We need a load break switch of our own for the 35 kV ring main cubicles we sell to wind farms and factory substations. It's an indoor three-pole SF6 switch with three positions: closed, open, and cable side earthed. It must never be closed and earthed at once. Figure on 600 a year, and try to keep the factory cost under 2,500 euros without the drive.

Electrically it's 40.5 kV, 630 A carried and broken, 25 kA for 2 s with a 63 kA peak, 95 kV for a minute and 185 kV impulse. Temperature rise is 65 K at most. Substations get dusty, so give it 14 mm of outside creepage per kV. Fuses in the cubicle clear the faults. It should do 3,000 operations without anyone opening it. The operator reads the gas pressure at the front, and service must be able to take that instrument off or top up without losing the gas. If the pressure ever runs away, it has to let go away from the operator.

The cubicle and the spring drive exist already. Poles sit 350 mm apart, one behind another from the front. Busbars land on top with M10 screws, cables or fuse clips underneath with M8, and the earth conductor takes a standard 30 mm bar end with two M10 bolts. The front panel has four M6 holes at 290 x 167 mm; the rear rail has two M12 bolts, 310 mm apart, 1,151 mm behind the panel. The drive turns 60° a step in about 40 ms, gives 75 N m at most, bolts to three M6 seats and takes a 16 mm hexagon with one side left round. Everything has to fit in 1,600 mm deep, 420 wide and 700 high, and weigh under 80 kg, which is what our assembly hoist lifts.

## Design

**What the figures ask for**

Three loads shape the switch. The 185 kV impulse sets the gaps and the roundness of live metal. The 25 kA for 2 s sets the copper: at 80 A/mm² it warms by about 80² × 2 × 0.0175 / 3.45 = 65 K, so I aim for roughly 300 mm² in the fixed parts of the earth path. The drive's 75 N m limits how hard the contacts may grip.

**A tank that is also the insulator**

A welded steel tank is the obvious choice. Its wall is earthed, so it must stand some 44 mm outside the blades' 107 mm sweep. That makes it about 300 mm across, which fits. But it needs six separate bushings, each with its own seal, and the cost aim rules that out.

I cast the tank in epoxy instead, with bushings, ribs and flanges in one piece and the conductors cast in. The wall is 12 mm. Each further 5 mm would add about 9 kg over the roughly 1 m² of plain tank, so hoops and ribs give the stiffness and keep the mass down.

A one-piece tube closed at its ends would have a shorter seal, but the contacts would have to be fitted at arm's length inside it. I split the tank level, 42 mm above the shaft. The rotor then drops in from above, and the dome lifts off for service.

A plain upper bushing and the dome below it give about 380 mm of creepage, against the 567 mm asked. Seven sheds, alternately 57 and 39.5 mm in radius on a 25 mm core, add about 335 mm.

**One shaft, blades with two ends**

A blade pivoted at one end has a single gap to hold the whole voltage, and must carry its current through its pivot. I pass straight blades, 212 mm long, through an insulating shaft. Upright, they join the upper and lower contacts. At 60° both ends stand free, with two gaps in series of about 41 mm at the closest. At 120° one end grips the earth contact and the other a raised arm on the lower contact, which earths the cable side. The same blades do both jobs, so closed and earthed cannot coincide.

**Grip within 75 N m**

Each pole has two blades, 35 x 8 mm, pinching contacts 32 mm thick. Four main fingers at each end, 4 mm wide, give 2 × 4 × 4 × 8 = 256 mm², or 2.5 A/mm² at 630 A. The blades are chromium copper, which stays springy when hot, and are silver plated.

Springs press each blade end with 122 N. Sliding friction is then 12 × 122 × 0.2 × 0.098 m = 29 N m, well inside the drive's torque. In a fault the parallel currents add to the grip by pulling the blades together: 2×10⁻⁷ × 31,500² / 0.040 gives about 5 kN a metre.

**Arc and earthing**

A puffer would cool the arc well, but it adds a piston to each pole and takes torque from the drive. For 630 A I let a magnet spin the arc through the gas. Each main contact ends in a chromium copper cap with a bought samarium-cobalt disc, 18 x 15 mm, inside. The blades' outer fingers are set back 0.4 mm, clear of the silvered lands, and take the arc.

The earthing knobs have 15° lead-ins and round noses. One lead-in starts 4 mm ahead of the other, so the blades climb one knob at a time. The earth bar is 30 x 10 mm copper, at 84 A/mm² between its holes.

**Holding a long resin shaft**

The shaft is 52 mm epoxy on a span of about 1.1 m. An earth fault pushes a pole's blades aside with an estimated 1.4 kN, which would bend it by about a centimetre. Two wheels with PTFE rings therefore run 0.5 mm clear of seats between the poles and catch it.

The shaft turns in PTFE-lined bushes. Its rear journal can slide 3 mm either way for heat and casting scatter, while a 67 N spring keeps the rotor against the drive stub. The stub's hexagon has one corner cut off, so it mates one way only. A pin between two cheeks stops the shaft at 0° and 120°; the drive holds the middle position.

**Keeping the gas in, and letting it out rearward**

The fill is 0.9 bar gauge, about 1.2 bar warm. The shell seal encloses 0.306 m², so warm gas lifts the dome with 37 kN, or 1.15 kN on each of 32 M6 bolts. Tightened to 5 N m they clamp with about 4 kN each. The 5.3 mm cord sits in a 4.1 mm groove, squeezed by 23%.

Two O-rings seal the stub, in a cartridge that comes out forward once the gas is recovered. The gauge screws onto a self-sealing valve, which shuts as the union comes off and also serves for filling.

A flat patch low in the rear end, about 70 x 45 mm inside its rounded edge and 2 mm thick, is meant to be the weakest place in the tank, and faces away from the operator.

**Making 600 a year**

- The lower shell is cast under vacuum, which keeps voids out of the resin. The dome and shaft are made by pressure gelation. Bosses and partitions inside the shells have 1° of draft or more, the shaft's slots 0.25°. The burst patch is cast full and skimmed to thickness.
- The upper contacts, lower contacts, earth contacts and earth terminals are forged copper, milled only where they mate or take a screw.
- Conductors, pins, valve parts, cartridge and stub are turned from bar. The stub's seal track is hardened and ground for the 3,000 operations.
- End plate, bonding strap and desiccant lid are cut by laser; the earth bar is sawn and drilled. The blades are sawn from drawn bar, slit and milled.
- Magnets, bushes, guide rings, O-rings, gauge, molecular sieve and fasteners are bought.

**Order of assembly**

1. Solder the bonding strips to their metal and check every joint for continuity. Cast the shells and shaft round their metal.
2. Fit the caps to the heads. Screw the lower and earth contacts into the trough; add desiccant and lid.
3. Grease the shaft's slots, build the blades into it and add the rear bearing. Lower the rotor in and screw it down.
4. Push in the stub and cartridge from the front, then the valve. Check continuity from the valve to the insert that its strip is soldered to.
5. Screw the upper contacts into the dome, lay the seal, and close and bolt the shells.
6. Add earth bar, strap, end plate and transport feet. Leak-test, fill through the valve, then fit the gauge.

**Check against the brief**

- Closed and earthed at once: impossible, met, as the same blades can't stand at 0° and 120° together.
- Interfaces: met. Pole pitch is 350 mm, and the rail holes are 310 mm apart, 1,151 mm behind the plate's front. The plate's own holes lie at 290 x 167 mm. Terminals are tapped M10 above and M8 below, and the earth bar has two 11 mm holes for its M10 bolts. The drive finds three M6 seats and a 16 mm hexagon with one side round.
- Size: met, at 1,410 x 366 x 700 mm with gauge and feet, against 1,600 x 420 x 700. The upper bushings take up all the height allowed until the 18 mm feet come off for the cables; the 682 mm left gives room for casting scatter.
- Mass: estimated at about 71 kg, against 80; to be weighed.
- Creepage: met, at least 650 mm or 16 mm per kV, where 14 are asked.
- Temperature rise: to be tested. The loss is 3 × 630² × 150 µΩ = 180 W at the resistance limit.
- 95 and 185 kV: 185 kV missed in air, the rest to be tested. The peak field is estimated at 12.1 kV/mm, against 12.9 that the gas bears at 0.8 bar, so the margin is thin; if the gas flashes over, the live metal there needs larger radii. Air from an upper terminal to the nearest flange bolt is about 350 mm, but from a busbar led sideways over that bolt only 326 mm. At the usual 0.53 kV/mm the shorter way holds 173 kV, a miss; bushings 76 mm shorter would leave it 250 mm, or about 130 kV. The bolts need insulating covers as wide as the flange too; how these close against the dome and stay on has to be worked out. The lower terminals have about 320 mm to the earth bar and the end plate, and neighbouring poles' terminals, above and below, as much between them, or 170 kV, a miss too. Resin barriers must lengthen the ways to earth, and their shape has to be worked out. Between neighbours they would have to stand 60 to 70 mm past the terminals, where the height leaves no room, so insulating sleeves over the terminals have to be worked out there.
- Breaking 630 A, and 25 kA with its 63 kA peak: to be tested. At the peak the contact spots come close to melting silver, at an estimated 0.35 V against 0.37 V. How evenly the fingers share the current has to be worked out; if one goes past that, the blades need more fingers.
- 75 N m: to be tested. Sliding stays within it, but climbing the heads may ask 90 to 118 N m for about 1°, which the rotor's momentum must carry. With dry slots it can stall, hence the grease. Greased, the climb asks at most (118 − 75) × 0.0175 = 0.75 J beyond what the drive gives. Six blades of 0.53 kg, turning 60° in 40 ms, bring ½ × 0.012 × 26² = 4 J, so the heads can stay as they are; whether the grease lasts 3,000 operations must be shown.
- 3,000 operations: to be tested.
- Gauge readable at the front and removable without losing gas: met. The poppet shuts after 2 mm, while the nipple's O-ring is still 3.5 mm inside the bore. Topping up goes through the same valve.
- Burst direction: missed. The patch should fail before the shell joint by only about a tenth. A bought metal bursting disc must replace it, earthed and set to open well below the joint's pressure; its pressure and bore have to be worked out. Down where the patch is, it would lie only about 210 mm from the rear lower terminal, or 110 kV, so it must sit higher on the rear end, over a resin barrier.
- Cost: not costed; castings, copper, bought parts and labour have to be added up against the 2,500 euros. The resin tank, turned bar parts and bought standard parts serve it.

One more weak spot: the solder joints of the valve's bonding strip are out of reach once cast in, and a broken one leaves the valve unearthed under a hand. The strip therefore laps its brass insert by its full 4 mm, where 3 mm further back it would hold by only 1 mm, and every solder joint gets a continuity check before casting. The way from valve to insert needs another one afterwards.

**Open points**

The model that follows still lacks these, and both hold up its release:

- pressure relief at the rear
- air clearance at the upper and lower terminals

design.py (build123d, millimetres) builds the pieces and their assembly, and ends with product, the parts list, where each made piece names the folder of its shop programs. Its other words: bodies: what moves as one, the first standing still; joins: how the copies of a body hold; joints: a tree, each at 0 in the pose drawn; holds_by: the pair that keeps a setting, or hand, or load; stops: copies that meet at the end of a range; followers: pushed along until they touch; springs: their two ends; order: each copy with the way it comes from, and how far; show: about six seconds of the product at work; comes_out: pulls right out; part_of: the larger machine; yearly: how many are made in a year; spec: the ratings, loads, sizes and flows of such a product; fills: oil, gas, sand, potting or vacuum in a vessel, not drawn. Part 1 of 3:

FILE: design.py
"""Indoor three-pole SF6 load break switch, 40.5 kV, 630 A: closed, open, earthed."""
from functools import cache
from math import acos, cos, degrees, dist, radians, sin, sqrt, tan

from build123d import *


# ---------------------------------------------------------------- main sizes
# x runs along the shaft from the middle pole, the drive end at -x. Names in _H are heights above the shaft's axis.
RATED_KV = 40.5
FILL_BAR = 0.9  # SF6, gauge. At 0.8, where it is topped up, it bears 12.9 kV/mm on worn metal; an impulse of 185 kV gives 12.1 at most
POLE_PITCH = 350
POLES = (-POLE_PITCH, 0, POLE_PITCH)
BETWEEN_POLES = (-POLE_PITCH / 2, POLE_PITCH / 2)
AXIS_Z = 308
JOINT_H = 42  # where the shells meet
TOP_H, BOTTOM_H = 392, -290  # faces of the terminals; the upper ones stand at the full height allowed, for their way through air
BODY_L, BODY_W = 1250, 366
FRONT_X, REAR_X = -BODY_L / 2, BODY_L / 2
END_X = 450  # centres of the tank's round ends
WALL = 12
STEP = 60  # degrees from closed to open, and from open to earthed
CORE_DRAFT = 1  # degrees, inside the shells
INNER_ROOT = 3  # radius at the foot of inner walls and bosses
PLAY = 0.4  # of metal in a cast notch

# ---------------------------------------------------------------- lower shell, outside
TROUGH_R = 132
TROUGH_FLARE = 8  # degrees
FLANGE_T, FLANGE_CORNER, FLANGE_EDGE = 8, 14, 2
UNDER_H = JOINT_H - FLANGE_T
FLANGE_PADS = ((264, 2.5), (521, 5))  # x and height of the seating pads
PAD_L = 40
MOUNT_X, MOUNT_PITCH, MOUNT_D = FLANGE_PADS[1][0], 310, 14  # holes for the cubicle's rail, through the rear seating pads

HOOP_XS = (100, 250, 438)
HOOP_R, HOOP_W = 140.5, 12
HOOP_FLARE = 5  # degrees
HOOP_EDGE, HOOP_ROOT = 2.5, 3
BARRIER_EDGE = ((146, JOINT_H), (140, -20, 120), (127, -64, 200), (120, -215, 48))  # y, height, corner radius
BARRIER_H, BARRIER_T = -221, 8

LUG_X, LUG_Y, LUG_H = 208, 121, -76
LUG_W, LUG_DEPTH = 44, 22
LUG_CORNER, LUG_ROOT = 2, 2
LUG_SLOT, LUG_SLOT_L = 13, 22
NUT_SLOT_W, NUT_SLOT_T = 26, 6
FORK_Y, FORK_T, FORK_CORNER = 144, 9, 6
FORK_SLOT, FORK_SLOT_L = 7, 15
REAR_LUG_H = -70
REAR_LUG_W, REAR_LUG_T, REAR_LUG_CORNER = 80, 8, 8

SHAFT_BOSS_R, SHAFT_RECESS_D = 42, 68
SCREW_BOSS_R, SCREW_BOSS_L = 14, 34
VALVE_BOSS_R, DUCT_WEB = 22, 8
EARTH_BOSS_R = 22
SHELF_L, SHELF_H, SHELF_T = 1020, -40.5, 3.5  # barrier under the earth bar: 320 of air from a lower terminal, round its edge
BOND_RIB_T = 16  # round the bonding strip

# ---------------------------------------------------------------- lower shell, inside
DUCT_D, NICHE_X, NICHE_R = 5, -488, 8  # gas passage
POLE_BOSS_R, POLE_BOSS_GAP = 26, 1.5
RIDGE_H, RIDGE_T, RIDGE_EDGE = -48, 8, 3  # crest of the ridge between two poles
RIDGE_ROOT = 16
LEDGE_R, LEDGE_GAP = 16, 1  # round the earth terminal; the earth contact bears on copper alone
PILLAR_W, PILLAR_CORNER = 26, 5  # under the bearing bridge
BURST_L, BURST_W, BURST_T = 70, 56, 2  # flat patch, skimmed outside to within 0.05: it breaks at 4 to 6 bar, before the shells' joint
BURST_ROOT = 6  # radius all round it: 20 MPa a bar at the worst place
BURST_R, BURST_DIP = 123, 57  # its outer face, from the rear end's centre; degrees below the axis, away from the operator
WELL_X, WELL_D, WELL_WALL = -490, 60, 6  # for the desiccant
WELL_FLOOR_H, WELL_TOP_H = -96, -68
LID_T, LID_SCREW_Y = 3, 42
LID_EAR_R, LID_BLEND = 8, 7
LID_HOLE_D, LID_HOLE_PITCH = 5, 11

# ---------------------------------------------------------------- upper shell
DOME_R, DOME_RISE = 140, 114
RIM_R, RIM_T = 148, 17
RIM_BLEND, RIM_EDGE = 5, 1
RIM_H = JOINT_H + RIM_T
RIBS = ((143, 85.5), (137, 109), (110, 134))  # radius and underside
RIB_T, RIB_EDGE = 4.5, 2
RIB_SLOPE = 9.5  # degrees
RIB_ROOT, RIB_BLEND, CROWN_BLEND = 3, 10, 120
FIN_XS = (175, 452)
FIN_HALF, FIN_H, FIN_T = 96, 241.5, 5
FIN_CORNER, FIN_ROOT = 50, 4
FIN_CROWN, FIN_DRAFT = 3, 0.5  # degrees
ARCH_XS = (117, 233)
ARCH_R, ARCH_H, ARCH_T = 126, 186.5, 5
ARCH_EDGE = 2.2
BAND_RISE, BAND_T = 9, 7  # low ribs under the inner fins
PARTITION_H, PARTITION_T = 44, 8  # lower edge of the wall between two poles
SCREEN_Y, SCREEN_H = 44, 54  # between upper and earth contact
SCREEN_L, SCREEN_T = 130, 5

# ---------------------------------------------------------------- bushings
SHEDS, SHED_PITCH = 7, 17.5
SHED_RS = (57, 39.5)  # large and small in turn
SHED_T, SHED_ROOT = 3, 3
SHED_SLOPE, HEAD_SHED_SLOPE = 3, 15  # degrees
UPPER_CORE_R, LOWER_CORE_R = 25, 24
UPPER_CAP_RS, LOWER_CAP_RS = (30, 32.5), (19, 24)  # at the face and at the neck
UPPER_CAP_L, LOWER_CAP_L = 29, 26.5
UPPER_CAP_EDGE, LOWER_CAP_EDGE = 9, 7
UPPER_FLARE, LOWER_FLARE = 11, 7  # radius into the shell
UPPER_SKIRT = (19, 10)  # the upper bushings' foot spreads at 45 degrees: its height and its blend
UPPER_PROUD, LOWER_PROUD = 8.5, 12  # of the terminal, out of the resin

# ---------------------------------------------------------------- shell joint
BOLTS_A_SIDE, BOLT_PITCH, BOLT_Y = 12, 88, 150
CORNER_BOLT = (569, 120)
SIDE_BOLTS = [((k - (BOLTS_A_SIDE - 1) / 2) * BOLT_PITCH, s * BOLT_Y) for s in (-1, 1) for k in range(BOLTS_A_SIDE)]
CORNER_BOLTS = [(e * CORNER_BOLT[0], s * CORNER_BOLT[1]) for s in (-1, 1) for e in (-1, 1)]
END_BOLT_PITCH, END_BOSS_R = 109, 8  # two bolts hold each round end shut; a socket passes between the bosses behind the end plate
END_BOLT = (END_X + sqrt(BOLT_Y**2 - (END_BOLT_PITCH / 2)**2), END_BOLT_PITCH / 2)
END_BOLTS = [(e * END_BOLT[0], s * END_BOLT[1]) for s in (-1, 1) for e in (-1, 1)]
BOLTS = sorted(SIDE_BOLTS + CORNER_BOLTS, key=lambda p: (p[1] > 0, p[0])) + END_BOLTS
BOSS_R, CORNER_BOSS_R, DOWEL_BOSS_R = 14, 18, 8
SCALLOP_R, SCALLOP_L = 16, 24  # spanner room
NUT_SEAT_R, NUT_SEAT_H = 12, 27  # level with the belt under the seal groove
BELT_ROOT, RIM_ROOT, SCALLOP_ROOT = 6, 4, 8  # radii by which the bolts' pull passes into the walls
RIM_TOE = 1.5  # radius of the rim's lower edge, so that the bosses don't pry on their tips
DOWEL_D, DOWEL_L = 6, 12
DOWELS = [(0, -BOLT_Y), (DOWEL_D, BOLT_Y)]  # one is off centre: turned end for end, the dome stands on both
DOWEL_SUNK, DOWEL_HOLE_D = 5, 6.2
SEAL_R, SEAL_CORD = 137, 5.3
SEAL_GROOVE_W, SEAL_GROOVE_DEPTH = 7, 4.1

# ---------------------------------------------------------------- conductors
UPPER_END_D = 32
UPPER_END_L, UPPER_SHANK_D = 32, 26
LOWER_HEX = 22
LOWER_HEX_L, LOWER_SHANK_D = 22, 21
LOWER_HEAD_D, LOWER_HEAD_L = 30, 16
SHANK_BLEND = 3
EARTH_D, EARTH_BEND_R = 24, 15  # the earth terminal is an elbow
EARTH_SCREW_Y, EARTH_OUT_Y, EARTH_H = 118, 144, -20  # its upright leg; its outer face, inboard of the seating pads
UPPER_THREAD, LOWER_THREAD, EARTH_THREAD = (10, 25), (8, 20), (8, 16)  # ISO 261 terminals: size and depth
BAR_W, BAR_T, BAR_EDGE = 30, 10, 2
BAR_START_X, BAR_END_X = -POLE_PITCH - BAR_W / 2, 560
BAR_HOLES, BAR_HOLE_D = (15, 45), 11  # standard bar end 30
STRAP_W, STRAP_T, STRAP_BEND_R = 20, 2, 2  # bonds the end plate to the bar
STRAP_LEVEL, STRAP_CORNER = 30, 5  # its ends run level
BOND_W, BOND_T, BOND_BEND_R = 4, 1, 1  # cast-in strips that earth the valve and the bearing bridge; no load current passes them
BOND_X, BOND_YS = -599, (104, 125, 139)  # the valve's strip: its place, where the insert backs its full width; its ends and its joggle
REAR_BOND_Y, REAR_BOND_H, REAR_BOND_R = 124, -24, 75  # the bridge's strip, in the middle of the wall
BOND_HOLE_D, BOND_HOLE_X, BOND_LAP = 4.2, 4, 3  # its hole in the earth terminal and that hole's floor; its end past the insert's axis

# ---------------------------------------------------------------- fixed contacts
UPPER_SEAT_H, LOWER_SEAT_H, EARTH_SEAT_H = 117, -117, 13
LAP_L, LAP_GRIP = 24, 6  # half-lap of upper conductor and contact: its screw lies across, where the field is weak
HEAD_D, CONTACT_T = 34, 32  # heads and knobs are rounds along the blades' path; across their two lands
TRACK_R, KNOB_R = 98, 90  # of the heads and of the earthing knobs, from the shaft's axis
HEAD_Z = UPPER_SEAT_H - TRACK_R
HEAD_BACK, HEAD_FRONT = 5, 19  # from the middle of the blades to the centre of the round end, and to the arc cap
HEAD_TAPER, HEEL_D, HEEL_BLEND = 4.5, 28, 1.5
CONTACT_GRIP, CONTACT_TAP = 12, 18  # under and for the M8 screw
SCREW_WELL_D, SCREW_WELL_EDGE = 18.5, 3  # keeps the screw's head out of the field
EARTH_TOP_H, EARTH_SPOT_D = 40, 28  # spot face for its screw
EARTH_POST_L = EARTH_TOP_H - EARTH_SEAT_H
KEY_PIN_D, KEY_PIN_L, KEY_PIN_X = 4, 12, 8.5  # two dowels keep each contact in its pole's plane
KEY_PIN_SLIP_D, KEY_PIN_DEPTH = 4.1, 8
ARM_D, ARM_Z, ARM_BLEND = 20, 13, 2  # 80 A/mm2 at 25 kA
KNOB_FRONTS = (8, 12)  # where the lower and the earth knob begin to taper: the blades climb one knob at a time
KNOB_LEAD, KNOB_NOSE = 15, 15  # degrees of the lead-in; radius of the nose, which takes the arc of a make onto earth
ARC_CAP_D = CONTACT_T - 0.2
ARC_CAP_BAND, ARC_CAP_FLOOR = 2, 7  # from its shoulder to the centre of its round, and to the floor of the magnet's pocket
ARC_THREAD, ARC_PITCH, ARC_RELIEF = 24, 1, (22.4, 1.5)
ARC_SPIGOT_L, ARC_TAP, ARC_DRILLED = 8, 9, 11
ARC_KEY, ARC_KEY_DRILL, ARC_MOUTH_R = 6.1, 6.2, 3  # socket for a hexagon key of 6, 20 N m, under a rounded mouth
MAGNET_D, MAGNET_L, GLUE_GAP = 18, 15, 0.1

# ---------------------------------------------------------------- main shaft
SHAFT_D, SHAFT_EDGE = 52, 2
SHAFT_FRONT_X, SHAFT_REAR_X = -556, 504
HUB_D, HUB_L, HUB_EDGE = 72, 88, 4
END_HUB_D, END_HUB_L = 68, 38  # round the anchors
HUB_FLATS = 54  # between which the blades pass
SLOT_DRAFT, SLOT_PLAY = 0.25, 0.2  # degrees; across the blade
DISC_OFFSETS = (88, 106, 135)  # creepage ribs each side of a pole
DISC_D, DISC_T, DISC_EDGE = 66, 6, 2.5
GUIDE_RING = (120, 125, 5.6)  # ISO 10766, on a wheel between two poles: bore, outside, width
WHEEL_D, WHEEL_T, WHEEL_EDGE = 123, 12, 2
STEADY_D = GUIDE_RING[1] + 1  # seats in ridge and partition; they take the 1.4 kN with which an earth fault pushes a pole's blades aside
ANCHOR_HEX, ANCHOR_D, ANCHOR_L = 32, 36, 32  # cast-in ends of coupling and rear journal: 22 MPa on the resin at 75 N m
ANCHOR_EDGE, ANCHOR_GROOVE = 5, (30, 4)
COUPLING_HEX, COUPLING_LEAD_D = 19, 23

# ---------------------------------------------------------------- moving contacts
BLADE_L, BLADE_W, BLADE_T = 212, 35, 8
BLADE_CORNER, BLADE_EDGES = 6, (3, 4)  # radii in plan, round its face and round its back
FINGERS, FINGER_PITCH, SLIT_W = 4, 5, 1  # main fingers at each end, 0.35 V a spot at most at 63 kA; outside them stand two arcing fingers
SLITS = [(k - FINGERS / 2) * FINGER_PITCH for k in range(FINGERS + 1)]
SLIT_R, SLIT_CHAMFER, SLIT_CHAMFER_R = 46, 0.3, 80  # where the slits end, from the shaft's axis; their edges, and from where these are broken
SLIT_SAW_D, SLIT_SAW_OFF = 80, 10  # the slits run out on the saw's round; its axis from the blade's face
SET_BACK = 0.4  # of the arcing fingers, which so pass clear of the silvered lands
BLADE_FLOAT = 1.2  # by which a fixed contact spreads each blade
SLOT_W = 12  # lets each pair of blades find its contacts
PIN_R, PIN_D, PIN_HOLE_D = 38, 8, 8.2
PIN_THREAD, PIN_THREAD_L, PIN_RELIEF = 6, 8, (4.4, 2)
SLEEVE_D = 2 * PIN_R - HUB_FLATS - PLAY
SPRING_D, SPRING_WIRE, SPRING_COILS = 14, 2, 4
SPRING_FREE, SPRING_L = 23.2, 18  # 122 N on each end of a blade
CAP_D, CAP_L, CAP_CROWN = 19, 16, 6
CAP_FLATS, CAP_FLATS_L = 17, 12
SKIRT_L, SKIRT_BORE, SKIRT_EDGE = 16, 15, 1.5  # of the cap nut, over its spring
CAP_THREAD = (PIN_THREAD, PIN_THREAD_L + 1.5)
PACK_HALF = CONTACT_T / 2 + BLADE_T
PIN_L = 2 * (PACK_HALF + SPRING_L)

# ---------------------------------------------------------------- bearings and end stops
JOURNAL_D, RUN_PLAY = 20, 0.04  # running fit
END_FLOAT = 0.2  # of the stub in its cartridge
REAR_FLOAT = 3  # the rear journal slides either way with heat and the castings' scatter
BUSH_D, BUSH_L = 23, 16.5  # ISO 3547
BUSH_FLANGE_D, BUSH_FLANGE_T = 30, 1.5
BUSH_BEND_R, BUSH_CHAMFER = 1, 1.7  # under its flange; of its seat
BUSH_SEAT_L = BUSH_L - BUSH_FLANGE_T + 0.5
STOP_X, STOP_D, STOP_L = 514, 10, 50  # hardened pin, 450 MPa at 75 N m
STOP_HUB_D = 28
BRIDGE_X, BRIDGE_SPAN, BRIDGE_SCREW_Y = 530, 108, 44
BRIDGE_L, BRIDGE_W, BRIDGE_HALF = 44, 56, 20
BRIDGE_RECESS_D, BRIDGE_BORE_L, BRIDGE_ROOT = 32, 18, 9
CHEEK_APEX_H = -STOP_D / 2 / sin(radians(STEP))
JOURNAL_SPAN = [BRIDGE_X + x - REAR_FLOAT - SHAFT_REAR_X for x in (-BUSH_FLANGE_T, BRIDGE_BORE_L)]  # from the shaft's end
BALL_D, THRUST_POCKET_D = 10, 10.2  # a sprung ball keeps the rotor on the stub's collar, and earths the journal
THRUST_WIRE, THRUST_COILS = 1.4, 5.5
THRUST_FREE, THRUST_L = 22, 16  # 67 N
BALL_X = BRIDGE_X + BRIDGE_BORE_L - BALL_D / 2
THRUST_X = BALL_X - sqrt(THRUST_WIRE * (BALL_D - THRUST_WIRE)) - THRUST_L  # the ball sits in the spring's last coil

# ---------------------------------------------------------------- shaft seal and stub
SEAT_X, INNER_WALL_X = -613, -563  # ends of the cast-in sleeve
SLEEVE_NECK_D, SLEEVE_FLANGE_T, SLEEVE_KNURL_L = 50, 18, 12
CARTRIDGE_D, CARTRIDGE_L, CARTRIDGE_LAND_D = 36, 48, 20.3
CARTRIDGE_FLANGE_D, CARTRIDGE_FLANGE_T = 66, 6
CARTRIDGE_SCREWS, CARTRIDGE_PCD, CARTRIDGE_THREAD = 4, 56, (4, 11)
CARTRIDGE_X = SEAT_X - CARTRIDGE_FLANGE_T
SHAFT_SEAL, SHAFT_SEALS_AT, SHAFT_GROOVE = (20, 3), (16, 26), (25, 4)  # bore x cord; places; groove
STATIC_SEAL, STATIC_SEAL_AT, STATIC_GROOVE = (32, 2.5), 38, (32, 3.4)
CIRCLIP_BORE, CIRCLIP_D = 19, 24.2  # DIN 471
CIRCLIP_T, CIRCLIP_GROOVE = 1.2, 1.3
SHIM = (20, 28, 1)  # DIN 988, between circlip and bush
CIRCLIP_X = CARTRIDGE_X - BUSH_FLANGE_T - SHIM[2] - END_FLOAT - CIRCLIP_GROOVE
BOND_SPRING_D, BOND_SPRING_WIRE, BOND_SPRING_COILS = 6, 0.8, 7  # earths sleeve and cartridge to the end plate
BOND_SPRING_FREE, BOND_SPRING_L = 16, SEAT_X - FRONT_X  # 14 N
STUB_TIP_X = -661
PILOT_D, PILOT_L, STUB_THREAD = 14, 13, (6, 12)
DRIVE_D, DRIVE_HEX, DRIVE_L = 18, 16, 16  # takes the spring drive's crank
STUB_COLLAR_X = SEAT_X + CARTRIDGE_L + BUSH_FLANGE_T
STUB_HEX, STUB_HEX_L = COUPLING_HEX - 2 * RUN_PLAY, ANCHOR_L - 2
STUB_HEX_ROOT = 0.5
COLLAR_D, COLLAR_BORE, COLLAR_PROUD = 42, 22, 0.5
COLLAR_FLANGE_D, COLLAR_RECESS_D = 48, 34

# ---------------------------------------------------------------- end plate
PLATE_W, PLATE_TALL, PLATE_T = 320, 202, 5
PLATE_H, PLATE_CORNER = 9, 4
PLATE_X = FRONT_X - PLATE_T
PLATE_LINES, LINE_PITCH, LINE_W = 48, 4.2, 2  # fine level ribbing of its front
LINE_ANGLE, LINE_DEPTH, PLATE_SEAT_D = 120, 0.55, 15  # its grooves are vees, and stop at the seats of posts and screws
LINES = [PLATE_H + (k - (PLATE_LINES - 1) / 2) * LINE_PITCH for k in range(PLATE_LINES)]
PANEL_HOLES, PANEL_HOLE_D = (290, 167), 7
PLATE_SCREWS = ((136, 12), (-81, 16), (0, -58))  # y and height
STANDOFFS = ((9, 91), (-143, 39.5), (37, -58))
CRANK_STOPS = ((51, 33), (-34, 33))
POST_D, POST_EDGE, STANDOFF_L, CRANK_STOP_L = 12, 0.8, 30, 28
STANDOFF_THREAD = (6, 14)  # leaves a seat of 51 mm2: 175 MPa under a tight screw of class 8.8
RIVET_D, RIVET_HEAD_D = 8, 11
GAS_Y, GAS_H, GAS_HOLE_D = 110, -23, 40

# ---------------------------------------------------------------- gas valve
VALVE_THREAD, VALVE_PITCH, VALVE_END_L = 16, 1.5, 12
VALVE_HEX, VALVE_HEX_L = 22, 5
VALVE_MOUTH_X = FRONT_X - VALVE_HEX_L - VALVE_END_L
VALVE_RUNOUT = 2.5  # between thread and hexagon
VALVE_BORE, VALVE_SEAT_X = 10, -624
THROAT_D, THROAT_L = 6.8, 4
CONE_D, CONE_ANGLE = 8.4, 30
SOCKET_HEX, SOCKET_L = 27, 32
SOCKET_LEAD, SOCKET_TAP, SOCKET_DRILLED = 4, 14, 19  # depths
POCKET_D, POCKET_DEPTH = 9, 26  # for the spring
VALVE_SEAL, VALVE_SEAL_SEAT = (16, 2), (21.2, 1.55)
LIFT = 2
POPPET_D, POPPET_FLATS, POPPET_L = 9.8, 8.6, 6
STEM_D, STEM_L = 3, 7.5
NECK_D, NECK_L = 5, 1.8  # the O-ring's groove
LIP_D, LIP_L = 6.5, 0.8  # keeps the O-ring in it
SPIGOT_D, SPIGOT_L = 5.5, 6  # guides the spring
POPPET_SEAL = (4.8, 1.5)  # sits stretched
POPPET_X = VALVE_SEAT_X + LIFT
VALVE_SPRING_D, VALVE_SPRING_WIRE, VALVE_SPRING_COILS = 8, 1, 7
VALVE_SPRING_FREE = 26  # 25 N on the shut poppet
VALVE_SPRING_X = POPPET_X + POPPET_L
VALVE_SPRING_L = FRONT_X + POCKET_DEPTH - VALVE_SPRING_X

# ---------------------------------------------------------------- gauge line
NIPPLE_TAIL_D, NIPPLE_TAIL_L = 12, 5
NIPPLE_FLANGE_D, NIPPLE_FLANGE_T = 14, 3
NIPPLE_SPIGOT_L, NOSE_D, GAS_BORE = 8, 6, 3
NIPPLE_SEAL, NIPPLE_SEAL_AT, NIPPLE_GROOVE = (6.9, 1.8), 5.5, (7.1, 2.4)  # the ring sits stretched
NIPPLE_PORT_D, NIPPLE_PORT_AT, NIPPLE_DRILLED_TO = 2, 10, 10.5
UNION_L, UNION_LIP, UNION_HOLE_D = 18, 4, 12.2
TUBE_D, TUBE_DROP, TUBE_LEADS = 9, 20, (11, 7)
TUBE_BEND, TUBE_BEND_R = 21, 60  # degrees; radius
TUBE_WALL, TUBE_SOCKET, BRAZE_GAP = 2, 5, 0.1  # the tube bears 70 N at the gauge, and is no handle
TUBE_X = VALVE_MOUTH_X - NIPPLE_FLANGE_T - NIPPLE_TAIL_L + TUBE_SOCKET
TUBE_SLANT = (TUBE_DROP - 2 * TUBE_BEND_R * (1 - cos(radians(TUBE_BEND)))) / sin(radians(TUBE_BEND))
TUBE_RUN = sum(TUBE_LEADS) + 2 * TUBE_BEND_R * sin(radians(TUBE_BEND)) + TUBE_SLANT * cos(radians(TUBE_BEND))
ADAPTER_HEX, ADAPTER_L, ADAPTER_CONE = 14, 16, 4
ADAPTER_TAP, ADAPTER_DRILLED = 8.5, 10
ADAPTER_X = TUBE_X - TUBE_RUN + TUBE_SOCKET
GAUGE_THREAD, GAUGE_PITCH, GAUGE_THREAD_L = 10, 1, 8
GAUGE_SPIGOT_D, GAUGE_SPIGOT_L, GAUGE_PORT_D = 4, 2, 2
GAUGE_WASHER_T, GAUGE_SQUARE_L = 1, 5  # the square takes a spanner
GAUGE_X = ADAPTER_X - ADAPTER_L - GAUGE_WASHER_T - GAUGE_SQUARE_L  # back of the case
GAUGE_D, GAUGE_L, GAUGE_EDGE = 62, 31, 2.5
BEZEL_D, BEZEL_L = 64, 9
GAUGE_SIGHT_D, WINDOW_T = 56, 2
DIAL_D, DIAL_T, DIAL_AT = 59, 0.8, 22
DIAL_TICKS, DIAL_SWEEP = 21, 270
POINTER_L, POINTER_TURN = 24, 130

# ---------------------------------------------------------------- feet
FOOT_L, FOOT_W, FOOT_T = 260, 55, 8
FOOT_PAD_L = 30
FOOT_END_R, FOOT_CORNER, FOOT_EDGE = 4, 3, 2
FOOT_TALL = AXIS_Z + BOTTOM_H
FOOT_RECESS = FOOT_TALL - FOOT_T

# ---------------------------------------------------------------- standard parts
PITCH = {4: 0.7, 6: 1, 8: 1.25, 10: 1.5}
CLEAR = {4: 4.5, 6: 6.6, 8: 9}
TAP_DRILL = {4: 3.3, 6: 5, 8: 6.8, 10: 8.5}
DRILL_POINT = 118  # degrees
TAP_RUNOUT = 3  # pitches drilled beyond a blind thread
MOUTH = 0.3  # chamfer of a hole
RELIEF_DEPTH, RELIEF_W, RELIEF_R = 0.3, 2.5, 0.6  # DIN 509 E, at a ground shoulder
HEX_HEAD = {6: (10, 4), 8: (13, 5.3)}  # across flats, height
CAP_HEAD = {4: (7, 3), 8: (13, 6)}  # diameter, key
SUNK_HEAD = {8: (17.92, 5)}  # diameter, key
NUT_T = 5.2
DOWEL_PRESS = 0.02  # a dowel reamer's undersize
WASHER_M6 = (6.4, 12, 1.6)  # bore, outside, thickness
SPRING_WASHER_M6 = (6.1, 11.8, 1.6)
CONICAL_M8, CONICAL_M4 = (8.4, 13, 0.8), (4.3, 7, 0.5)
JOINT_WASHER = (8.4, 18, 2)  # DIN 6796, on every current joint
INSERTS = {4: (8, 14, 8), 8: (14, 26, 18)}  # across flats, length, thread depth
REAR_BOND_START_X, REAR_BOND_END = POLE_PITCH + BOND_HOLE_X, (BRIDGE_X + INSERTS[8][0] / 2, BRIDGE_SCREW_Y - BOND_LAP)
STRAP_RUN, STRAP_RISE, STRAP_TAB = -POLE_PITCH - FRONT_X, PLATE_SCREWS[0][1] - EARTH_H, EARTH_OUT_Y + BAR_T - PLATE_SCREWS[0][0]  # between its holes
BOND_RISE = PLATE_SCREWS[0][1] - INSERTS[8][0] / 2 - GAS_H - SOCKET_HEX / 2  # from the valve socket to the first plate screw's insert


# ================================================================ sketches and cutters
def outline(points, plane=Plane.XY):
    """A closed sketch through (u, v) or (u, v, corner radius)."""
    with BuildSketch(plane) as sketch:
        with BuildLine():
            Polyline(*[p[:2] for p in points], close=True)
        make_face()
        for radius in sorted({p[2] for p in points if len(p) == 3}):
            corners = [p[:2] for p in points if p[2:] == (radius,)]
            fillet([v for v in sketch.vertices() if any(dist((v.X, v.Y), p) < 0.01 for p in corners)], radius)
    return sketch.sketch


def half_section(*points):
    """The section of a round piece, as (radius, z), to revolve about Z."""
    return outline(points, Plane.XZ)


def grinding_relief(radius, shoulder, way):
    """The points of a half section from a shoulder into its journal, which runs along z in that way."""
    ramp = RELIEF_DEPTH / tan(radians(15))
    return [(radius - RELIEF_DEPTH, shoulder, RELIEF_R), (radius - RELIEF_DEPTH, shoulder + way * (RELIEF_W - ramp)), (radius, shoulder + way * RELIEF_W)]


def both(places):
    return [side * place for place in places for side in (-1, 1)]


@cache
def hexagon(flats, length, bevel=(True, True)):
    """A hexagon on z = 0, flats toward y, its corners turned off at either end."""
    corner = flats / 2 / cos(radians(30)) + 0.1
    low, high = ((corner - flats / 2) * tan(radians(35)) * end for end in bevel)
    with BuildPart() as part:
        with BuildSketch():
            RegularPolygon(flats / 2, 6, major_radius=False)
        extrude(amount=length)
        if any(bevel):
            revolve(half_section((0, 0), (flats / 2 - 0.1, 0), (corner, low), (corner, length - high), (flats / 2 - 0.1, length), (0, length)), Axis.Z, mode=Mode.INTERSECT)
    return part.part


def keyed_hexagon(flats):
    """A hexagon with one corner cut off, so that it mates one way only."""
    with BuildSketch() as sketch:
        RegularPolygon(flats / 2, 6, major_radius=False)
        split(bisect_by=Plane.YZ.offset(-flats / 2))
    return sketch.sketch


def drill_tip(d):
    return d / 2 / tan(radians(DRILL_POINT / 2))


@cache
def drilled(d, depth):
    """A blind hole from z = 0 downward, with the drill's point below it."""
    with BuildPart() as part:
        revolve(half_section((0, 0), (d / 2, 0), (d / 2, -depth), (0, -depth - drill_tip(d))), Axis.Z)
    return part.part


@cache
def tapped(size, depth):
    """A blind tapped hole from z = 0 downward, with its chamfer and core hole."""
    with BuildPart() as part:
        revolve(half_section((0, 0), (size / 2 + MOUTH, 0), (size / 2, -MOUTH), (size / 2, -depth), (0, -depth)), Axis.Z)
        add(drilled(TAP_DRILL[size], depth + TAP_RUNOUT * PITCH[size]))
    return part.part


def two_flats(across, start, length):
    """What a mill takes off for two flats that face x."""
    with BuildPart() as part:
        with Locations((across, 0, start), (-across, 0, start)):
            Box(across, 3 * across, length, align=ON_BASE)
    return part.part


def ring(bore, outside, length):
    with BuildPart() as part:
        Cylinder(outside / 2, length, align=ON_BASE)
        Hole(bore / 2)
    return part.part


ON_BASE = (Align.CENTER, Align.CENTER, Align.MIN)
HANGING = (Align.CENTER, Align.CENTER, Align.MAX)
PLAIN = (False, False)
AT_AXIS = Location((0, 0, AXIS_Z))


def up(x, y, h, turn=0):
    return Location((x, y, h), (0, 0, turn))


def down(x, y, h):
    return Location((x, y, h), (180, 0, 0))


def rearward(x, y=0, h=0):
    """The piece's z points to +x, its y up."""
    return Plane((x, y, h), x_dir=(0, 1, 0), z_dir=(1, 0, 0)).location


def forward(x, y=0, h=0):
    """The piece's z points to -x, its y up."""
    return Plane((x, y, h), x_dir=(0, -1, 0), z_dir=(-1, 0, 0)).location


def sideways(x, y, h):
    """The piece's z points to +y, its y up."""
    return Plane((x, y, h), x_dir=(-1, 0, 0), z_dir=(0, 1, 0)).location


# Places of what is cast in, from the shaft's axis at the middle pole. The bonding strap's end lies between the plate and its first insert.
PLATE_INSERT_XS = (FRONT_X + STRAP_T, FRONT_X, FRONT_X)
M8_INSERTS_AT = [forward(x, *p) for x, p in zip(PLATE_INSERT_XS, PLATE_SCREWS)] + [up(BRIDGE_X, y, -BRIDGE_HALF, 90) for y in both([BRIDGE_SCREW_Y])]
M4_INSERTS_AT = [up(WELL_X, y, WELL_TOP_H) for y in both([LID_SCREW_Y])]
UPPER_CONDUCTORS_AT = [up(x, 0, UPPER_SEAT_H) for x in POLES]
LOWER_CONDUCTORS_AT = [up(x, 0, BOTTOM_H, 90) for x in POLES]
EARTH_TERMINALS_AT = [up(x, EARTH_SCREW_Y, EARTH_SEAT_H) for x in POLES]
SHAFT_SLEEVE_AT, VALVE_SOCKET_AT = rearward(SEAT_X), rearward(FRONT_X, GAS_Y, GAS_H)
BONDING_STRIP_AT = rearward(BOND_X, 0, GAS_H + SOCKET_HEX / 2)
BRIDGE_BOND_AT = up(0, 0, REAR_BOND_H)
COUPLING_AT, REAR_JOURNAL_AT = rearward(SHAFT_FRONT_X), rearward(SHAFT_REAR_X)
STOP_PIN_AT = Location((STOP_X, 0, 0), (-STEP, 0, 0))
CARTRIDGE_HOLES = PolarLocations(CARTRIDGE_PCD / 2, CARTRIDGE_SCREWS, 180 / CARTRIDGE_SCREWS).locations
BOND_SPRING_AT = up(0, CARTRIDGE_PCD / 2, 0)
BURST_FACE = Plane((END_X, 0, 0), z_dir=(cos(radians(BURST_DIP)), 0, -sin(radians(BURST_DIP)))).offset(BURST_R)


# ================================================================ cast-in metal; solid=True gives its room in the resin
# Knurls are drawn plain
# The copper is silvered on its bare ends only; what lies in the resin is grit-blasted and primed, so that the bond is gas-tight.
@cache
def make_upper_conductor(solid=False):
    """Its inner end is z = 0, and is halved for the contact's tang. The knurled shank keys it in the resin."""
    length, end, shank = TOP_H - UPPER_SEAT_H, UPPER_END_D / 2, UPPER_SHANK_D / 2
    neck = UPPER_END_L + 2 * (end - shank)
    with BuildPart() as part:
        revolve(half_section((0, 0), (HEEL_D / 2, 0, 1), (HEEL_D / 2, UPPER_END_L, SHANK_BLEND), (shank, neck, SHANK_BLEND), (shank, length - neck, SHANK_BLEND),
                             (end, length - UPPER_END_L, SHANK_BLEND), (end, length), (0, length)), Axis.Z)
        chamfer(part.faces().sort_by(Axis.Z)[-1].edges(), 0.5)
        if not solid:
            with Locations((0, 0, length)):  # busbar face, ISO M10
                add(tapped(*UPPER_THREAD), mode=Mode.SUBTRACT)
            Box(HEEL_D, 2 * HEEL_D, LAP_L, align=(Align.MIN, Align.CENTER, Align.MIN), mode=Mode.SUBTRACT)
            with Locations(rearward(0, 0, LAP_L / 2)):  # ISO M8
                Hole(8 / 2)
    return part.part


@cache
def make_lower_conductor(solid=False):
    """Its cable face is z = 0. Hexagon and knurled shank key it in the resin."""
    length, head, shank = LOWER_SEAT_H - BOTTOM_H, LOWER_HEAD_D / 2, LOWER_SHANK_D / 2
    with BuildPart() as part:
        revolve(half_section((0, LOWER_HEX_L), (shank, LOWER_HEX_L), (shank, length - LOWER_HEAD_L - 2 * (head - shank), SHANK_BLEND),
                             (head, length - LOWER_HEAD_L, SHANK_BLEND), (head, length, 1), (0, length)), Axis.Z)
        add(hexagon(LOWER_HEX, LOWER_HEX_L, (True, False)))
        if not solid:
            with Locations(down(0, 0, 0)):  # cable face, ISO M8
                add(tapped(*LOWER_THREAD), mode=Mode.SUBTRACT)
            with Locations((0, 0, length)):
                add(tapped(8, CONTACT_TAP), mode=Mode.SUBTRACT)
            with Locations(*[(0, y, length) for y in both([KEY_PIN_X])]):
                add(drilled(KEY_PIN_SLIP_D, KEY_PIN_DEPTH), mode=Mode.SUBTRACT)
    return part.part


@cache
def make_earth_terminal(solid=False):
    """The earth contact's seat is z = 0. The bend keys it in the resin."""
    reach, drop = EARTH_OUT_Y - EARTH_SCREW_Y, EARTH_H - EARTH_SEAT_H
    with BuildPart() as part:
        with BuildLine(Plane.YZ):
            FilletPolyline((0, 0), (0, drop), (reach, drop), radius=EARTH_BEND_R)
        with BuildSketch():
            Circle(EARTH_D / 2)
        sweep()
        if not solid:
            with Locations(sideways(0, reach, drop)):  # earth bar face, ISO M8
                add(tapped(*EARTH_THREAD), mode=Mode.SUBTRACT)
            add(tapped(8, CONTACT_TAP), mode=Mode.SUBTRACT)
            with Locations(*[(x, 0, 0) for x in both([KEY_PIN_X])]):
                add(drilled(KEY_PIN_SLIP_D, KEY_PIN_DEPTH), mode=Mode.SUBTRACT)
            with Locations(rearward(EARTH_D / 2, REAR_BOND_Y - EARTH_SCREW_Y, REAR_BOND_H - EARTH_SEAT_H)):  # the last pole's takes the bridge's bond
                Hole(BOND_HOLE_D / 2, EARTH_D / 2 - BOND_HOLE_X)
    return part.part


@cache
def insert(size, solid):
    """A blind hexagon insert with a keying groove; its face is z = 0."""
    flats, length, depth = INSERTS[size]
    root = flats / 2 - 0.5
    with BuildPart() as part:
        with Locations((0, 0, -length)):
            add(hexagon(flats, length, PLAIN))
        revolve(half_section((root, -length / 2), (flats, -length / 2), (flats, -length / 2 - 3), (root, -length / 2 - 3)), Axis.Z, mode=Mode.SUBTRACT)
        if not solid:
            add(tapped(size, depth), mode=Mode.SUBTRACT)
    return part.part


def make_insert_m8(solid=False):
    return insert(8, solid)


def make_insert_m4(solid=False):
    return insert(4, solid)


@cache
def make_shaft_sleeve(solid=False):
    length, flange, neck = INNER_WALL_X - SEAT_X, CARTRIDGE_FLANGE_D / 2, SLEEVE_NECK_D / 2
    with BuildPart() as part:
        revolve(half_section((0, 0), (flange, 0), (flange, SLEEVE_FLANGE_T, 2), (neck - 2, SLEEVE_FLANGE_T), (neck - 2, length - SLEEVE_KNURL_L),
                             (neck, length - SLEEVE_KNURL_L), (neck, length), (0, length)), Axis.Z)
        if not solid:
            Cylinder(CARTRIDGE_D / 2, length, align=ON_BASE, mode=Mode.SUBTRACT)
            Cone(CARTRIDGE_D / 2 + 1, CARTRIDGE_D / 2, 3, align=ON_BASE, mode=Mode.SUBTRACT)  # lead-in for the O-ring
            with Locations(down(0, 0, 0)), Locations(*CARTRIDGE_HOLES):
                add(tapped(*CARTRIDGE_THREAD), mode=Mode.SUBTRACT)
    return part.part


@cache
def make_valve_socket(solid=False):
    seat, seat_depth = VALVE_SEAL_SEAT[0] / 2, VALVE_SEAL_SEAT[1]
    thread, core, root = VALVE_THREAD / 2, (VALVE_THREAD - VALVE_PITCH) / 2, SOCKET_HEX / 2 - 1.5
    with BuildPart() as part:
        add(hexagon(SOCKET_HEX, SOCKET_L, PLAIN))
        revolve(half_section((root, SOCKET_L / 2), (SOCKET_HEX, SOCKET_L / 2), (SOCKET_HEX, SOCKET_L / 2 + 6), (root, SOCKET_L / 2 + 6)), Axis.Z, mode=Mode.SUBTRACT)
        if not solid:
            revolve(half_section((0, 0), (seat, 0), (seat, seat_depth), (thread + 0.25, seat_depth), (thread + 0.25, SOCKET_LEAD),
                                 (thread, SOCKET_LEAD), (thread, SOCKET_TAP), (core, SOCKET_TAP), (core, SOCKET_DRILLED),
                                 (POCKET_D / 2, SOCKET_DRILLED), (POCKET_D / 2, POCKET_DEPTH), (DUCT_D / 2, POCKET_DEPTH), (DUCT_D / 2, SOCKET_L), (0, SOCKET_L)), Axis.Z, mode=Mode.SUBTRACT)
    return part.part


@cache
def make_bonding_strip(solid=False):
    """Soldered on the valve socket's top flat, which is y = 0, and under the first plate screw's insert."""
    (start, joggle, end), inner, outer = BOND_YS, BOND_BEND_R, BOND_BEND_R + BOND_T
    near, far, under = joggle - BOND_T / 2, joggle + BOND_T / 2, BOND_RISE - BOND_T
    with BuildPart() as part:
        extrude(outline([(start, 0), (far, 0, outer), (far, under, inner), (end, under), (end, BOND_RISE), (near, BOND_RISE, outer),
                         (near, BOND_T, inner), (start, BOND_T)]), amount=BOND_W / 2, both=True)
    return part.part


@cache
def make_bridge_bond(solid=False):
    """Soldered into the last earth terminal, and on a flat of the bearing bridge's insert."""
    start, (flat, end) = REAR_BOND_START_X, REAR_BOND_END
    inner, outer = REAR_BOND_Y - BOND_T / 2, REAR_BOND_Y + BOND_T / 2
    with BuildPart() as part:
        extrude(outline([(start, inner), (flat, inner, REAR_BOND_R - BOND_T / 2), (flat, end), (flat + BOND_T, end),
                         (flat + BOND_T, outer, REAR_BOND_R + BOND_T / 2), (start, outer)]), amount=BOND_W / 2, both=True)
    return part.part


@cache
def anchor():
    """A hexagon on z = 0 that keys steel in the shaft's resin: its corners turned off, its inner end rounded, a groove round its middle."""
    r, root, near, far = ANCHOR_D / 2, ANCHOR_GROOVE[0] / 2, (ANCHOR_L - ANCHOR_GROOVE[1]) / 2, (ANCHOR_L + ANCHOR_GROOVE[1]) / 2
    with BuildPart() as part:
        add(hexagon(ANCHOR_HEX, ANCHOR_L, PLAIN))
        revolve(half_section((0, 0), (r, 0), (r, near), (root, near), (root, far), (r, far), (r, ANCHOR_L, ANCHOR_EDGE), (0, ANCHOR_L)), Axis.Z, mode=Mode.INTERSECT)
    return part.part


@cache
def make_coupling(solid=False):
    with BuildPart() as part:
        add(anchor())
        if not solid:
            extrude(keyed_hexagon(COUPLING_HEX), amount=ANCHOR_L, mode=Mode.SUBTRACT)
            Cone(COUPLING_LEAD_D / 2, 0, COUPLING_LEAD_D / 2, align=ON_BASE, mode=Mode.SUBTRACT)  # lead-in for the stub
    return part.part


@cache
def make_rear_journal(solid=False):
    shoulder, end = JOURNAL_SPAN
    r, journal = STOP_HUB_D / 2, (JOURNAL_D - RUN_PLAY) / 2
    with BuildPart() as part:
        add(down(0, 0, 0) * anchor())
        revolve(half_section((0, 0), (r, 0), (r, shoulder), *grinding_relief(journal, shoulder, 1), (journal, end - 1), (journal - 1, end), (0, end)), Axis.Z)
        if not solid:
            with Locations((0, 0, end)):  # for the thrust spring and its ball
                Hole(THRUST_POCKET_D / 2, SHAFT_REAR_X + end - THRUST_X)
            with Locations(REAR_JOURNAL_AT.inverse() * STOP_PIN_AT):
                Cylinder((STOP_D - DOWEL_PRESS) / 2, 2 * STOP_HUB_D, mode=Mode.SUBTRACT)
    return part.part


# ================================================================ epoxy castings
def oval(section):
    """The tank's form: a half section (y, height) run along both sides and round both ends."""
    with BuildPart() as part:
        with BuildSketch(Plane.YZ):
            add(section)
            mirror(about=Plane.YZ)
        extrude(amount=END_X, both=True)
        for end in (-1, 1):
            with BuildSketch(Plane((end * END_X, 0, 0), x_dir=(0, -end, 0), z_dir=(-end, 0, 0))):
                add(section)
            revolve(axis=Axis((end * END_X, 0, 0), (0, 0, 1)), revolution_arc=180)
    return part.part


def trough_section(radius, flare=TROUGH_FLARE):
    """Half the trough: an arc about the shaft, then a straight flare up to the flange."""
    a = radians(flare)
    tangent = (radius * cos(a), -radius * sin(a))
    with BuildSketch() as sketch:
        with BuildLine():
            CenterArc((0, 0), radius, -90, 90 - flare)
            Polyline(tangent, (radius / cos(a) + JOINT_H * tan(a), JOINT_H), (0, JOINT_H), (0, -radius))
        make_face()
    return sketch.sketch


def dome_section(grown=0):
    with BuildSketch() as sketch:
        with Locations((0, JOINT_H)):
            Ellipse(DOME_R + grown, DOME_RISE + grown)
            Rectangle(2 * DOME_R, 2 * DOME_RISE, align=(Align.MIN, Align.MIN), mode=Mode.INTERSECT)
    return sketch.sketch


def bushing(core, cap, cap_l, cap_edge, length, skirt=None):
    """Seven sheds, large and small in turn, under a tapered cap; the cap's face is z = 0, the shell below."""
    half, tip, (face, neck) = SHED_T / 2, SHED_T / 2 - 0.1, cap
    points = [(0, 0), (face, 0, cap_edge)]
    for k in range(SHEDS):
        r, z = SHED_RS[k % 2], -cap_l - k * SHED_PITCH
        root = half + (r - core) * tan(radians(SHED_SLOPE))
        above = (core, z + root, SHED_ROOT) if k else (neck, z + half + (r - neck) * tan(radians(HEAD_SHED_SLOPE)), cap_edge)
        points += [above, (r, z + half, tip), (r, z - half, tip), (core, z - (root if k else half), SHED_ROOT)]
    points += [(core, skirt[0] - length, skirt[1]), (core + skirt[0], -length)] if skirt else [(core, -length)]
    with BuildPart() as part:
        revolve(half_section(*points, (0, -length)), Axis.Z)
    return part.part


def fin(edge, tip_h, thick):
    """A barrier across the tank, its edge given as (y, height, corner radius). Its faces fall away from the mould's parting at y = 0."""
    half_w, root_h = edge[0]
    with BuildPart() as part:
        extrude(outline([(0, root_h), *edge, (0, tip_h)], Plane.YZ), amount=thick / 2 + half_w * tan(radians(FIN_DRAFT)), both=True)
        draft(part.faces().filter_by(Plane.YZ), Plane.ZX, FIN_DRAFT)
        fillet([e for e in part.edges() if abs(e.center().X) > 1 and e.center().Y > 1 and abs(e.center().Z - root_h) > 1], thick / 2 - 0.5)
        mirror(about=Plane.XZ)
    return part.part

@cache
def hoop():
    with BuildPart() as part:
        with BuildSketch(Plane.YZ):
            add(trough_section(HOOP_R, HOOP_FLARE))
            mirror(about=Plane.YZ)
        extrude(amount=HOOP_W / 2, both=True)
        fillet([e for e in part.faces().filter_by(Plane.YZ).edges() if e.center().Z < UNDER_H - 1], HOOP_EDGE)
    return part.part


def arch(foot_h):
    """A round rib across the dome, standing on one of the encircling ribs."""
    with BuildPart() as part:
        with BuildSketch(Plane.YZ), Locations((0, ARCH_H - ARCH_R)):
            Circle(ARCH_R)
        extrude(amount=ARCH_T / 2, both=True)
        split(bisect_by=Plane.XY.offset(foot_h))
        fillet([e for e in part.edges() if e.geom_type != GeomType.LINE], ARCH_EDGE)
    return part.part


def band(foot_h, head_h):
    """A low rib that follows the dome between two of the encircling ribs."""
    with BuildPart() as part:
        with BuildSketch(Plane.YZ), Locations((0, JOINT_H)):
            Ellipse(DOME_R + BAND_RISE, DOME_RISE + BAND_RISE)
        extrude(amount=BAND_T / 2, both=True)
        split(bisect_by=Plane.XY.offset(foot_h))
        fillet([e for e in part.edges() if e.geom_type != GeomType.LINE], BAND_T / 2 - 0.5)
        split(bisect_by=Plane.XY.offset(head_h), keep=Keep.BOTTOM)
    return part.part


@cache
def side_lug():
    """A fork for a bolt over a T-slot for a nut, on the +y side; its top is z = 0."""
    with BuildPart() as part:
        for reach, depth, corner in ((LUG_Y, LUG_DEPTH, LUG_CORNER), (FORK_Y, FORK_T, FORK_CORNER)):
            extrude(outline([(-LUG_W / 2, 0), (LUG_W / 2, 0), (LUG_W / 2, reach, corner), (-LUG_W / 2, reach, corner)]), amount=-depth)
        with Locations((0, LUG_Y, -FORK_T)):
            Box(NUT_SLOT_W, 2 * LUG_SLOT_L, NUT_SLOT_T, align=HANGING, mode=Mode.SUBTRACT)
            Box(LUG_SLOT, 2 * LUG_SLOT_L, LUG_DEPTH, align=HANGING, mode=Mode.SUBTRACT)
        with BuildSketch(), Locations((0, FORK_Y)):
            SlotOverall(2 * FORK_SLOT_L, FORK_SLOT, rotation=90)
        extrude(amount=-FORK_T, mode=Mode.SUBTRACT)
    return part.part


def rear_lug():
    with BuildPart() as part:
        with BuildSketch(Plane.XY.offset(REAR_LUG_H)), Locations((REAR_X, 0)):
            RectangleRounded(REAR_X - END_X, REAR_LUG_W, REAR_LUG_CORNER, align=(Align.MAX, Align.CENTER))
        extrude(amount=REAR_LUG_T)
        fillet(part.faces().filter_by(Plane.XY).edges(), REAR_LUG_T / 2 - 1)
    return part.part


def earth_shelf():
    """Stands out from the trough as far as the flange, between the earth bar and the lower terminals."""
    with BuildPart() as part:
        with BuildSketch(Plane.XZ.offset(-BODY_W / 2)), Locations((0, SHELF_H)):
            SlotOverall(SHELF_L, SHELF_T)
        extrude(amount=BODY_W / 4, taper=-FIN_DRAFT)
        fillet(part.faces().sort_by(Axis.Y)[-1].edges(), SHELF_T / 2 - 0.5)
    return part.part


def hanging_boss(plane, u, h, radius):
    """A round-bottomed boss that hangs from the flange."""
    with BuildSketch(plane) as sketch:
        with Locations((u, h)):
            Circle(radius)
            Rectangle(3 * radius, 2 * radius, align=(Align.CENTER, Align.MIN), mode=Mode.SUBTRACT)
            Rectangle(2 * radius, UNDER_H - h, align=(Align.CENTER, Align.MIN))
    return sketch.sketch


def pedestal(top, top_h):
    """A solid that stands in the trough: its top is the sketch, and it widens downward."""
    with BuildPart() as part:
        with BuildSketch(Plane.XY.offset(top_h)):
            add(top)
        extrude(amount=TROUGH_R + top_h, dir=(0, 0, -1), taper=-CORE_DRAFT)
    return part.part


def pocket(floor, floor_h, top_h):
    """What the core forms in the resin: its floor is the sketch, and it widens upward."""
    with BuildPart() as part:
        with BuildSketch(Plane.XY.offset(floor_h)):
            add(floor)
        extrude(amount=top_h - floor_h, taper=-CORE_DRAFT)
    return part.part


def burst_patch():
    """The pad on the core that thins the trough's rear end to a flat plate."""
    floor = BURST_FACE.offset(-BURST_T)
    with BuildPart() as part:
        with BuildSketch(Plane.XY.offset(-TROUGH_R)), Locations((floor.origin.X, 0)):
            SlotOverall(BURST_L, BURST_W)
        extrude(amount=TROUGH_R, taper=-CORE_DRAFT)
        split(bisect_by=floor, keep=Keep.BOTTOM)
        fillet(part.faces().filter_by(floor).edges(), BURST_ROOT)
    return part.part


def ridge():
    """Lengthens the creepage between two poles, and is the lower seat of the shaft's wheel."""
    foot, crest = RIDGE_ROOT / 2, RIDGE_T / 2
    with BuildPart() as part:
        extrude(outline([(-foot, -TROUGH_R), (foot, -TROUGH_R), (crest, RIDGE_H, RIDGE_EDGE), (-crest, RIDGE_H, RIDGE_EDGE)], Plane.XZ), amount=TROUGH_R, both=True)
        Cylinder(STEADY_D / 2, RIDGE_ROOT, rotation=(0, 90, 0), mode=Mode.SUBTRACT)
    return part.part


def lower_room():
    """The gas space in the trough: the core that draws upward."""
    with BuildSketch() as ledges, Locations(*[(x, EARTH_SCREW_Y) for x in POLES]):  # round the earth terminals
        Circle(LEDGE_R)
    with BuildSketch() as heels, Locations(*[(x, EARTH_SCREW_Y) for x in POLES]):  # room for the earth contacts
        Circle(EARTH_D / 2 + LEDGE_GAP)
    with BuildSketch() as bosses, Locations(*[(x, 0) for x in POLES]):  # round the lower conductors
        Circle(POLE_BOSS_R)
    with BuildSketch() as pillars:  # carry the bearing bridge
        with Locations((BRIDGE_X - BRIDGE_L / 2, BRIDGE_SCREW_Y - PILLAR_W / 2)):
            RectangleRounded(TROUGH_R, TROUGH_R, PILLAR_CORNER, align=(Align.MIN, Align.MIN))
        mirror(about=Plane.XZ)
    with BuildSketch() as well, Locations((WELL_X, 0)):  # holds the desiccant
        Circle(WELL_D / 2)
    with BuildSketch() as niche, Locations((NICHE_X, GAS_Y)):  # in which the gas passage ends
        Circle(NICHE_R)
    with BuildPart() as part:
        add(oval(trough_section(TROUGH_R - WALL)))
        with Locations((INNER_WALL_X, 0, 0)):  # flat on which the core shuts off the shaft sleeve
            Box(TROUGH_R, 2 * TROUGH_R, 2 * TROUGH_R, align=(Align.MAX, Align.CENTER, Align.CENTER), mode=Mode.SUBTRACT)
        with Locations(*[(x, 0, 0) for x in BETWEEN_POLES]):
            add(ridge(), mode=Mode.SUBTRACT)
        fillet(part.edges(Select.NEW), INNER_ROOT)
        for top, top_h in ((ledges.sketch, EARTH_SEAT_H - LEDGE_GAP), (pillars.sketch, -BRIDGE_HALF), (up(WELL_X, 0, 0) * lid_outline(), WELL_TOP_H)):
            add(pedestal(top, top_h), mode=Mode.SUBTRACT)
            fillet(part.edges(Select.NEW), INNER_ROOT)
        add(pedestal(bosses.sketch, LOWER_SEAT_H - POLE_BOSS_GAP), mode=Mode.SUBTRACT)
        add(pocket(heels.sketch, EARTH_SEAT_H - LEDGE_GAP, JOINT_H))
        add(pocket(well.sketch, WELL_FLOOR_H, WELL_TOP_H))
        add(pocket(niche.sketch, GAS_H - NICHE_R, JOINT_H))
        add(burst_patch())
    return part.part


@cache
def scallop():
    """Spanner room over a washer's seat, which is z = 0."""
    with BuildPart() as part:
        Cylinder(SCALLOP_R, SCALLOP_L, align=ON_BASE)
        fillet(part.faces().sort_by(Axis.Z)[0].edges(), SCALLOP_ROOT)
    return part.part


def belted_section():
    """Half the trough, blended into the belt under the seal groove."""
    with BuildSketch() as sketch:
        add(trough_section(TROUGH_R))
        with Locations((0, NUT_SEAT_H)):
            Rectangle(RIM_R, JOINT_H - NUT_SEAT_H, align=(Align.MIN, Align.MIN))
        fillet(sketch.vertices().sort_by_distance((TROUGH_R, NUT_SEAT_H))[0], BELT_ROOT)
    return sketch.sketch
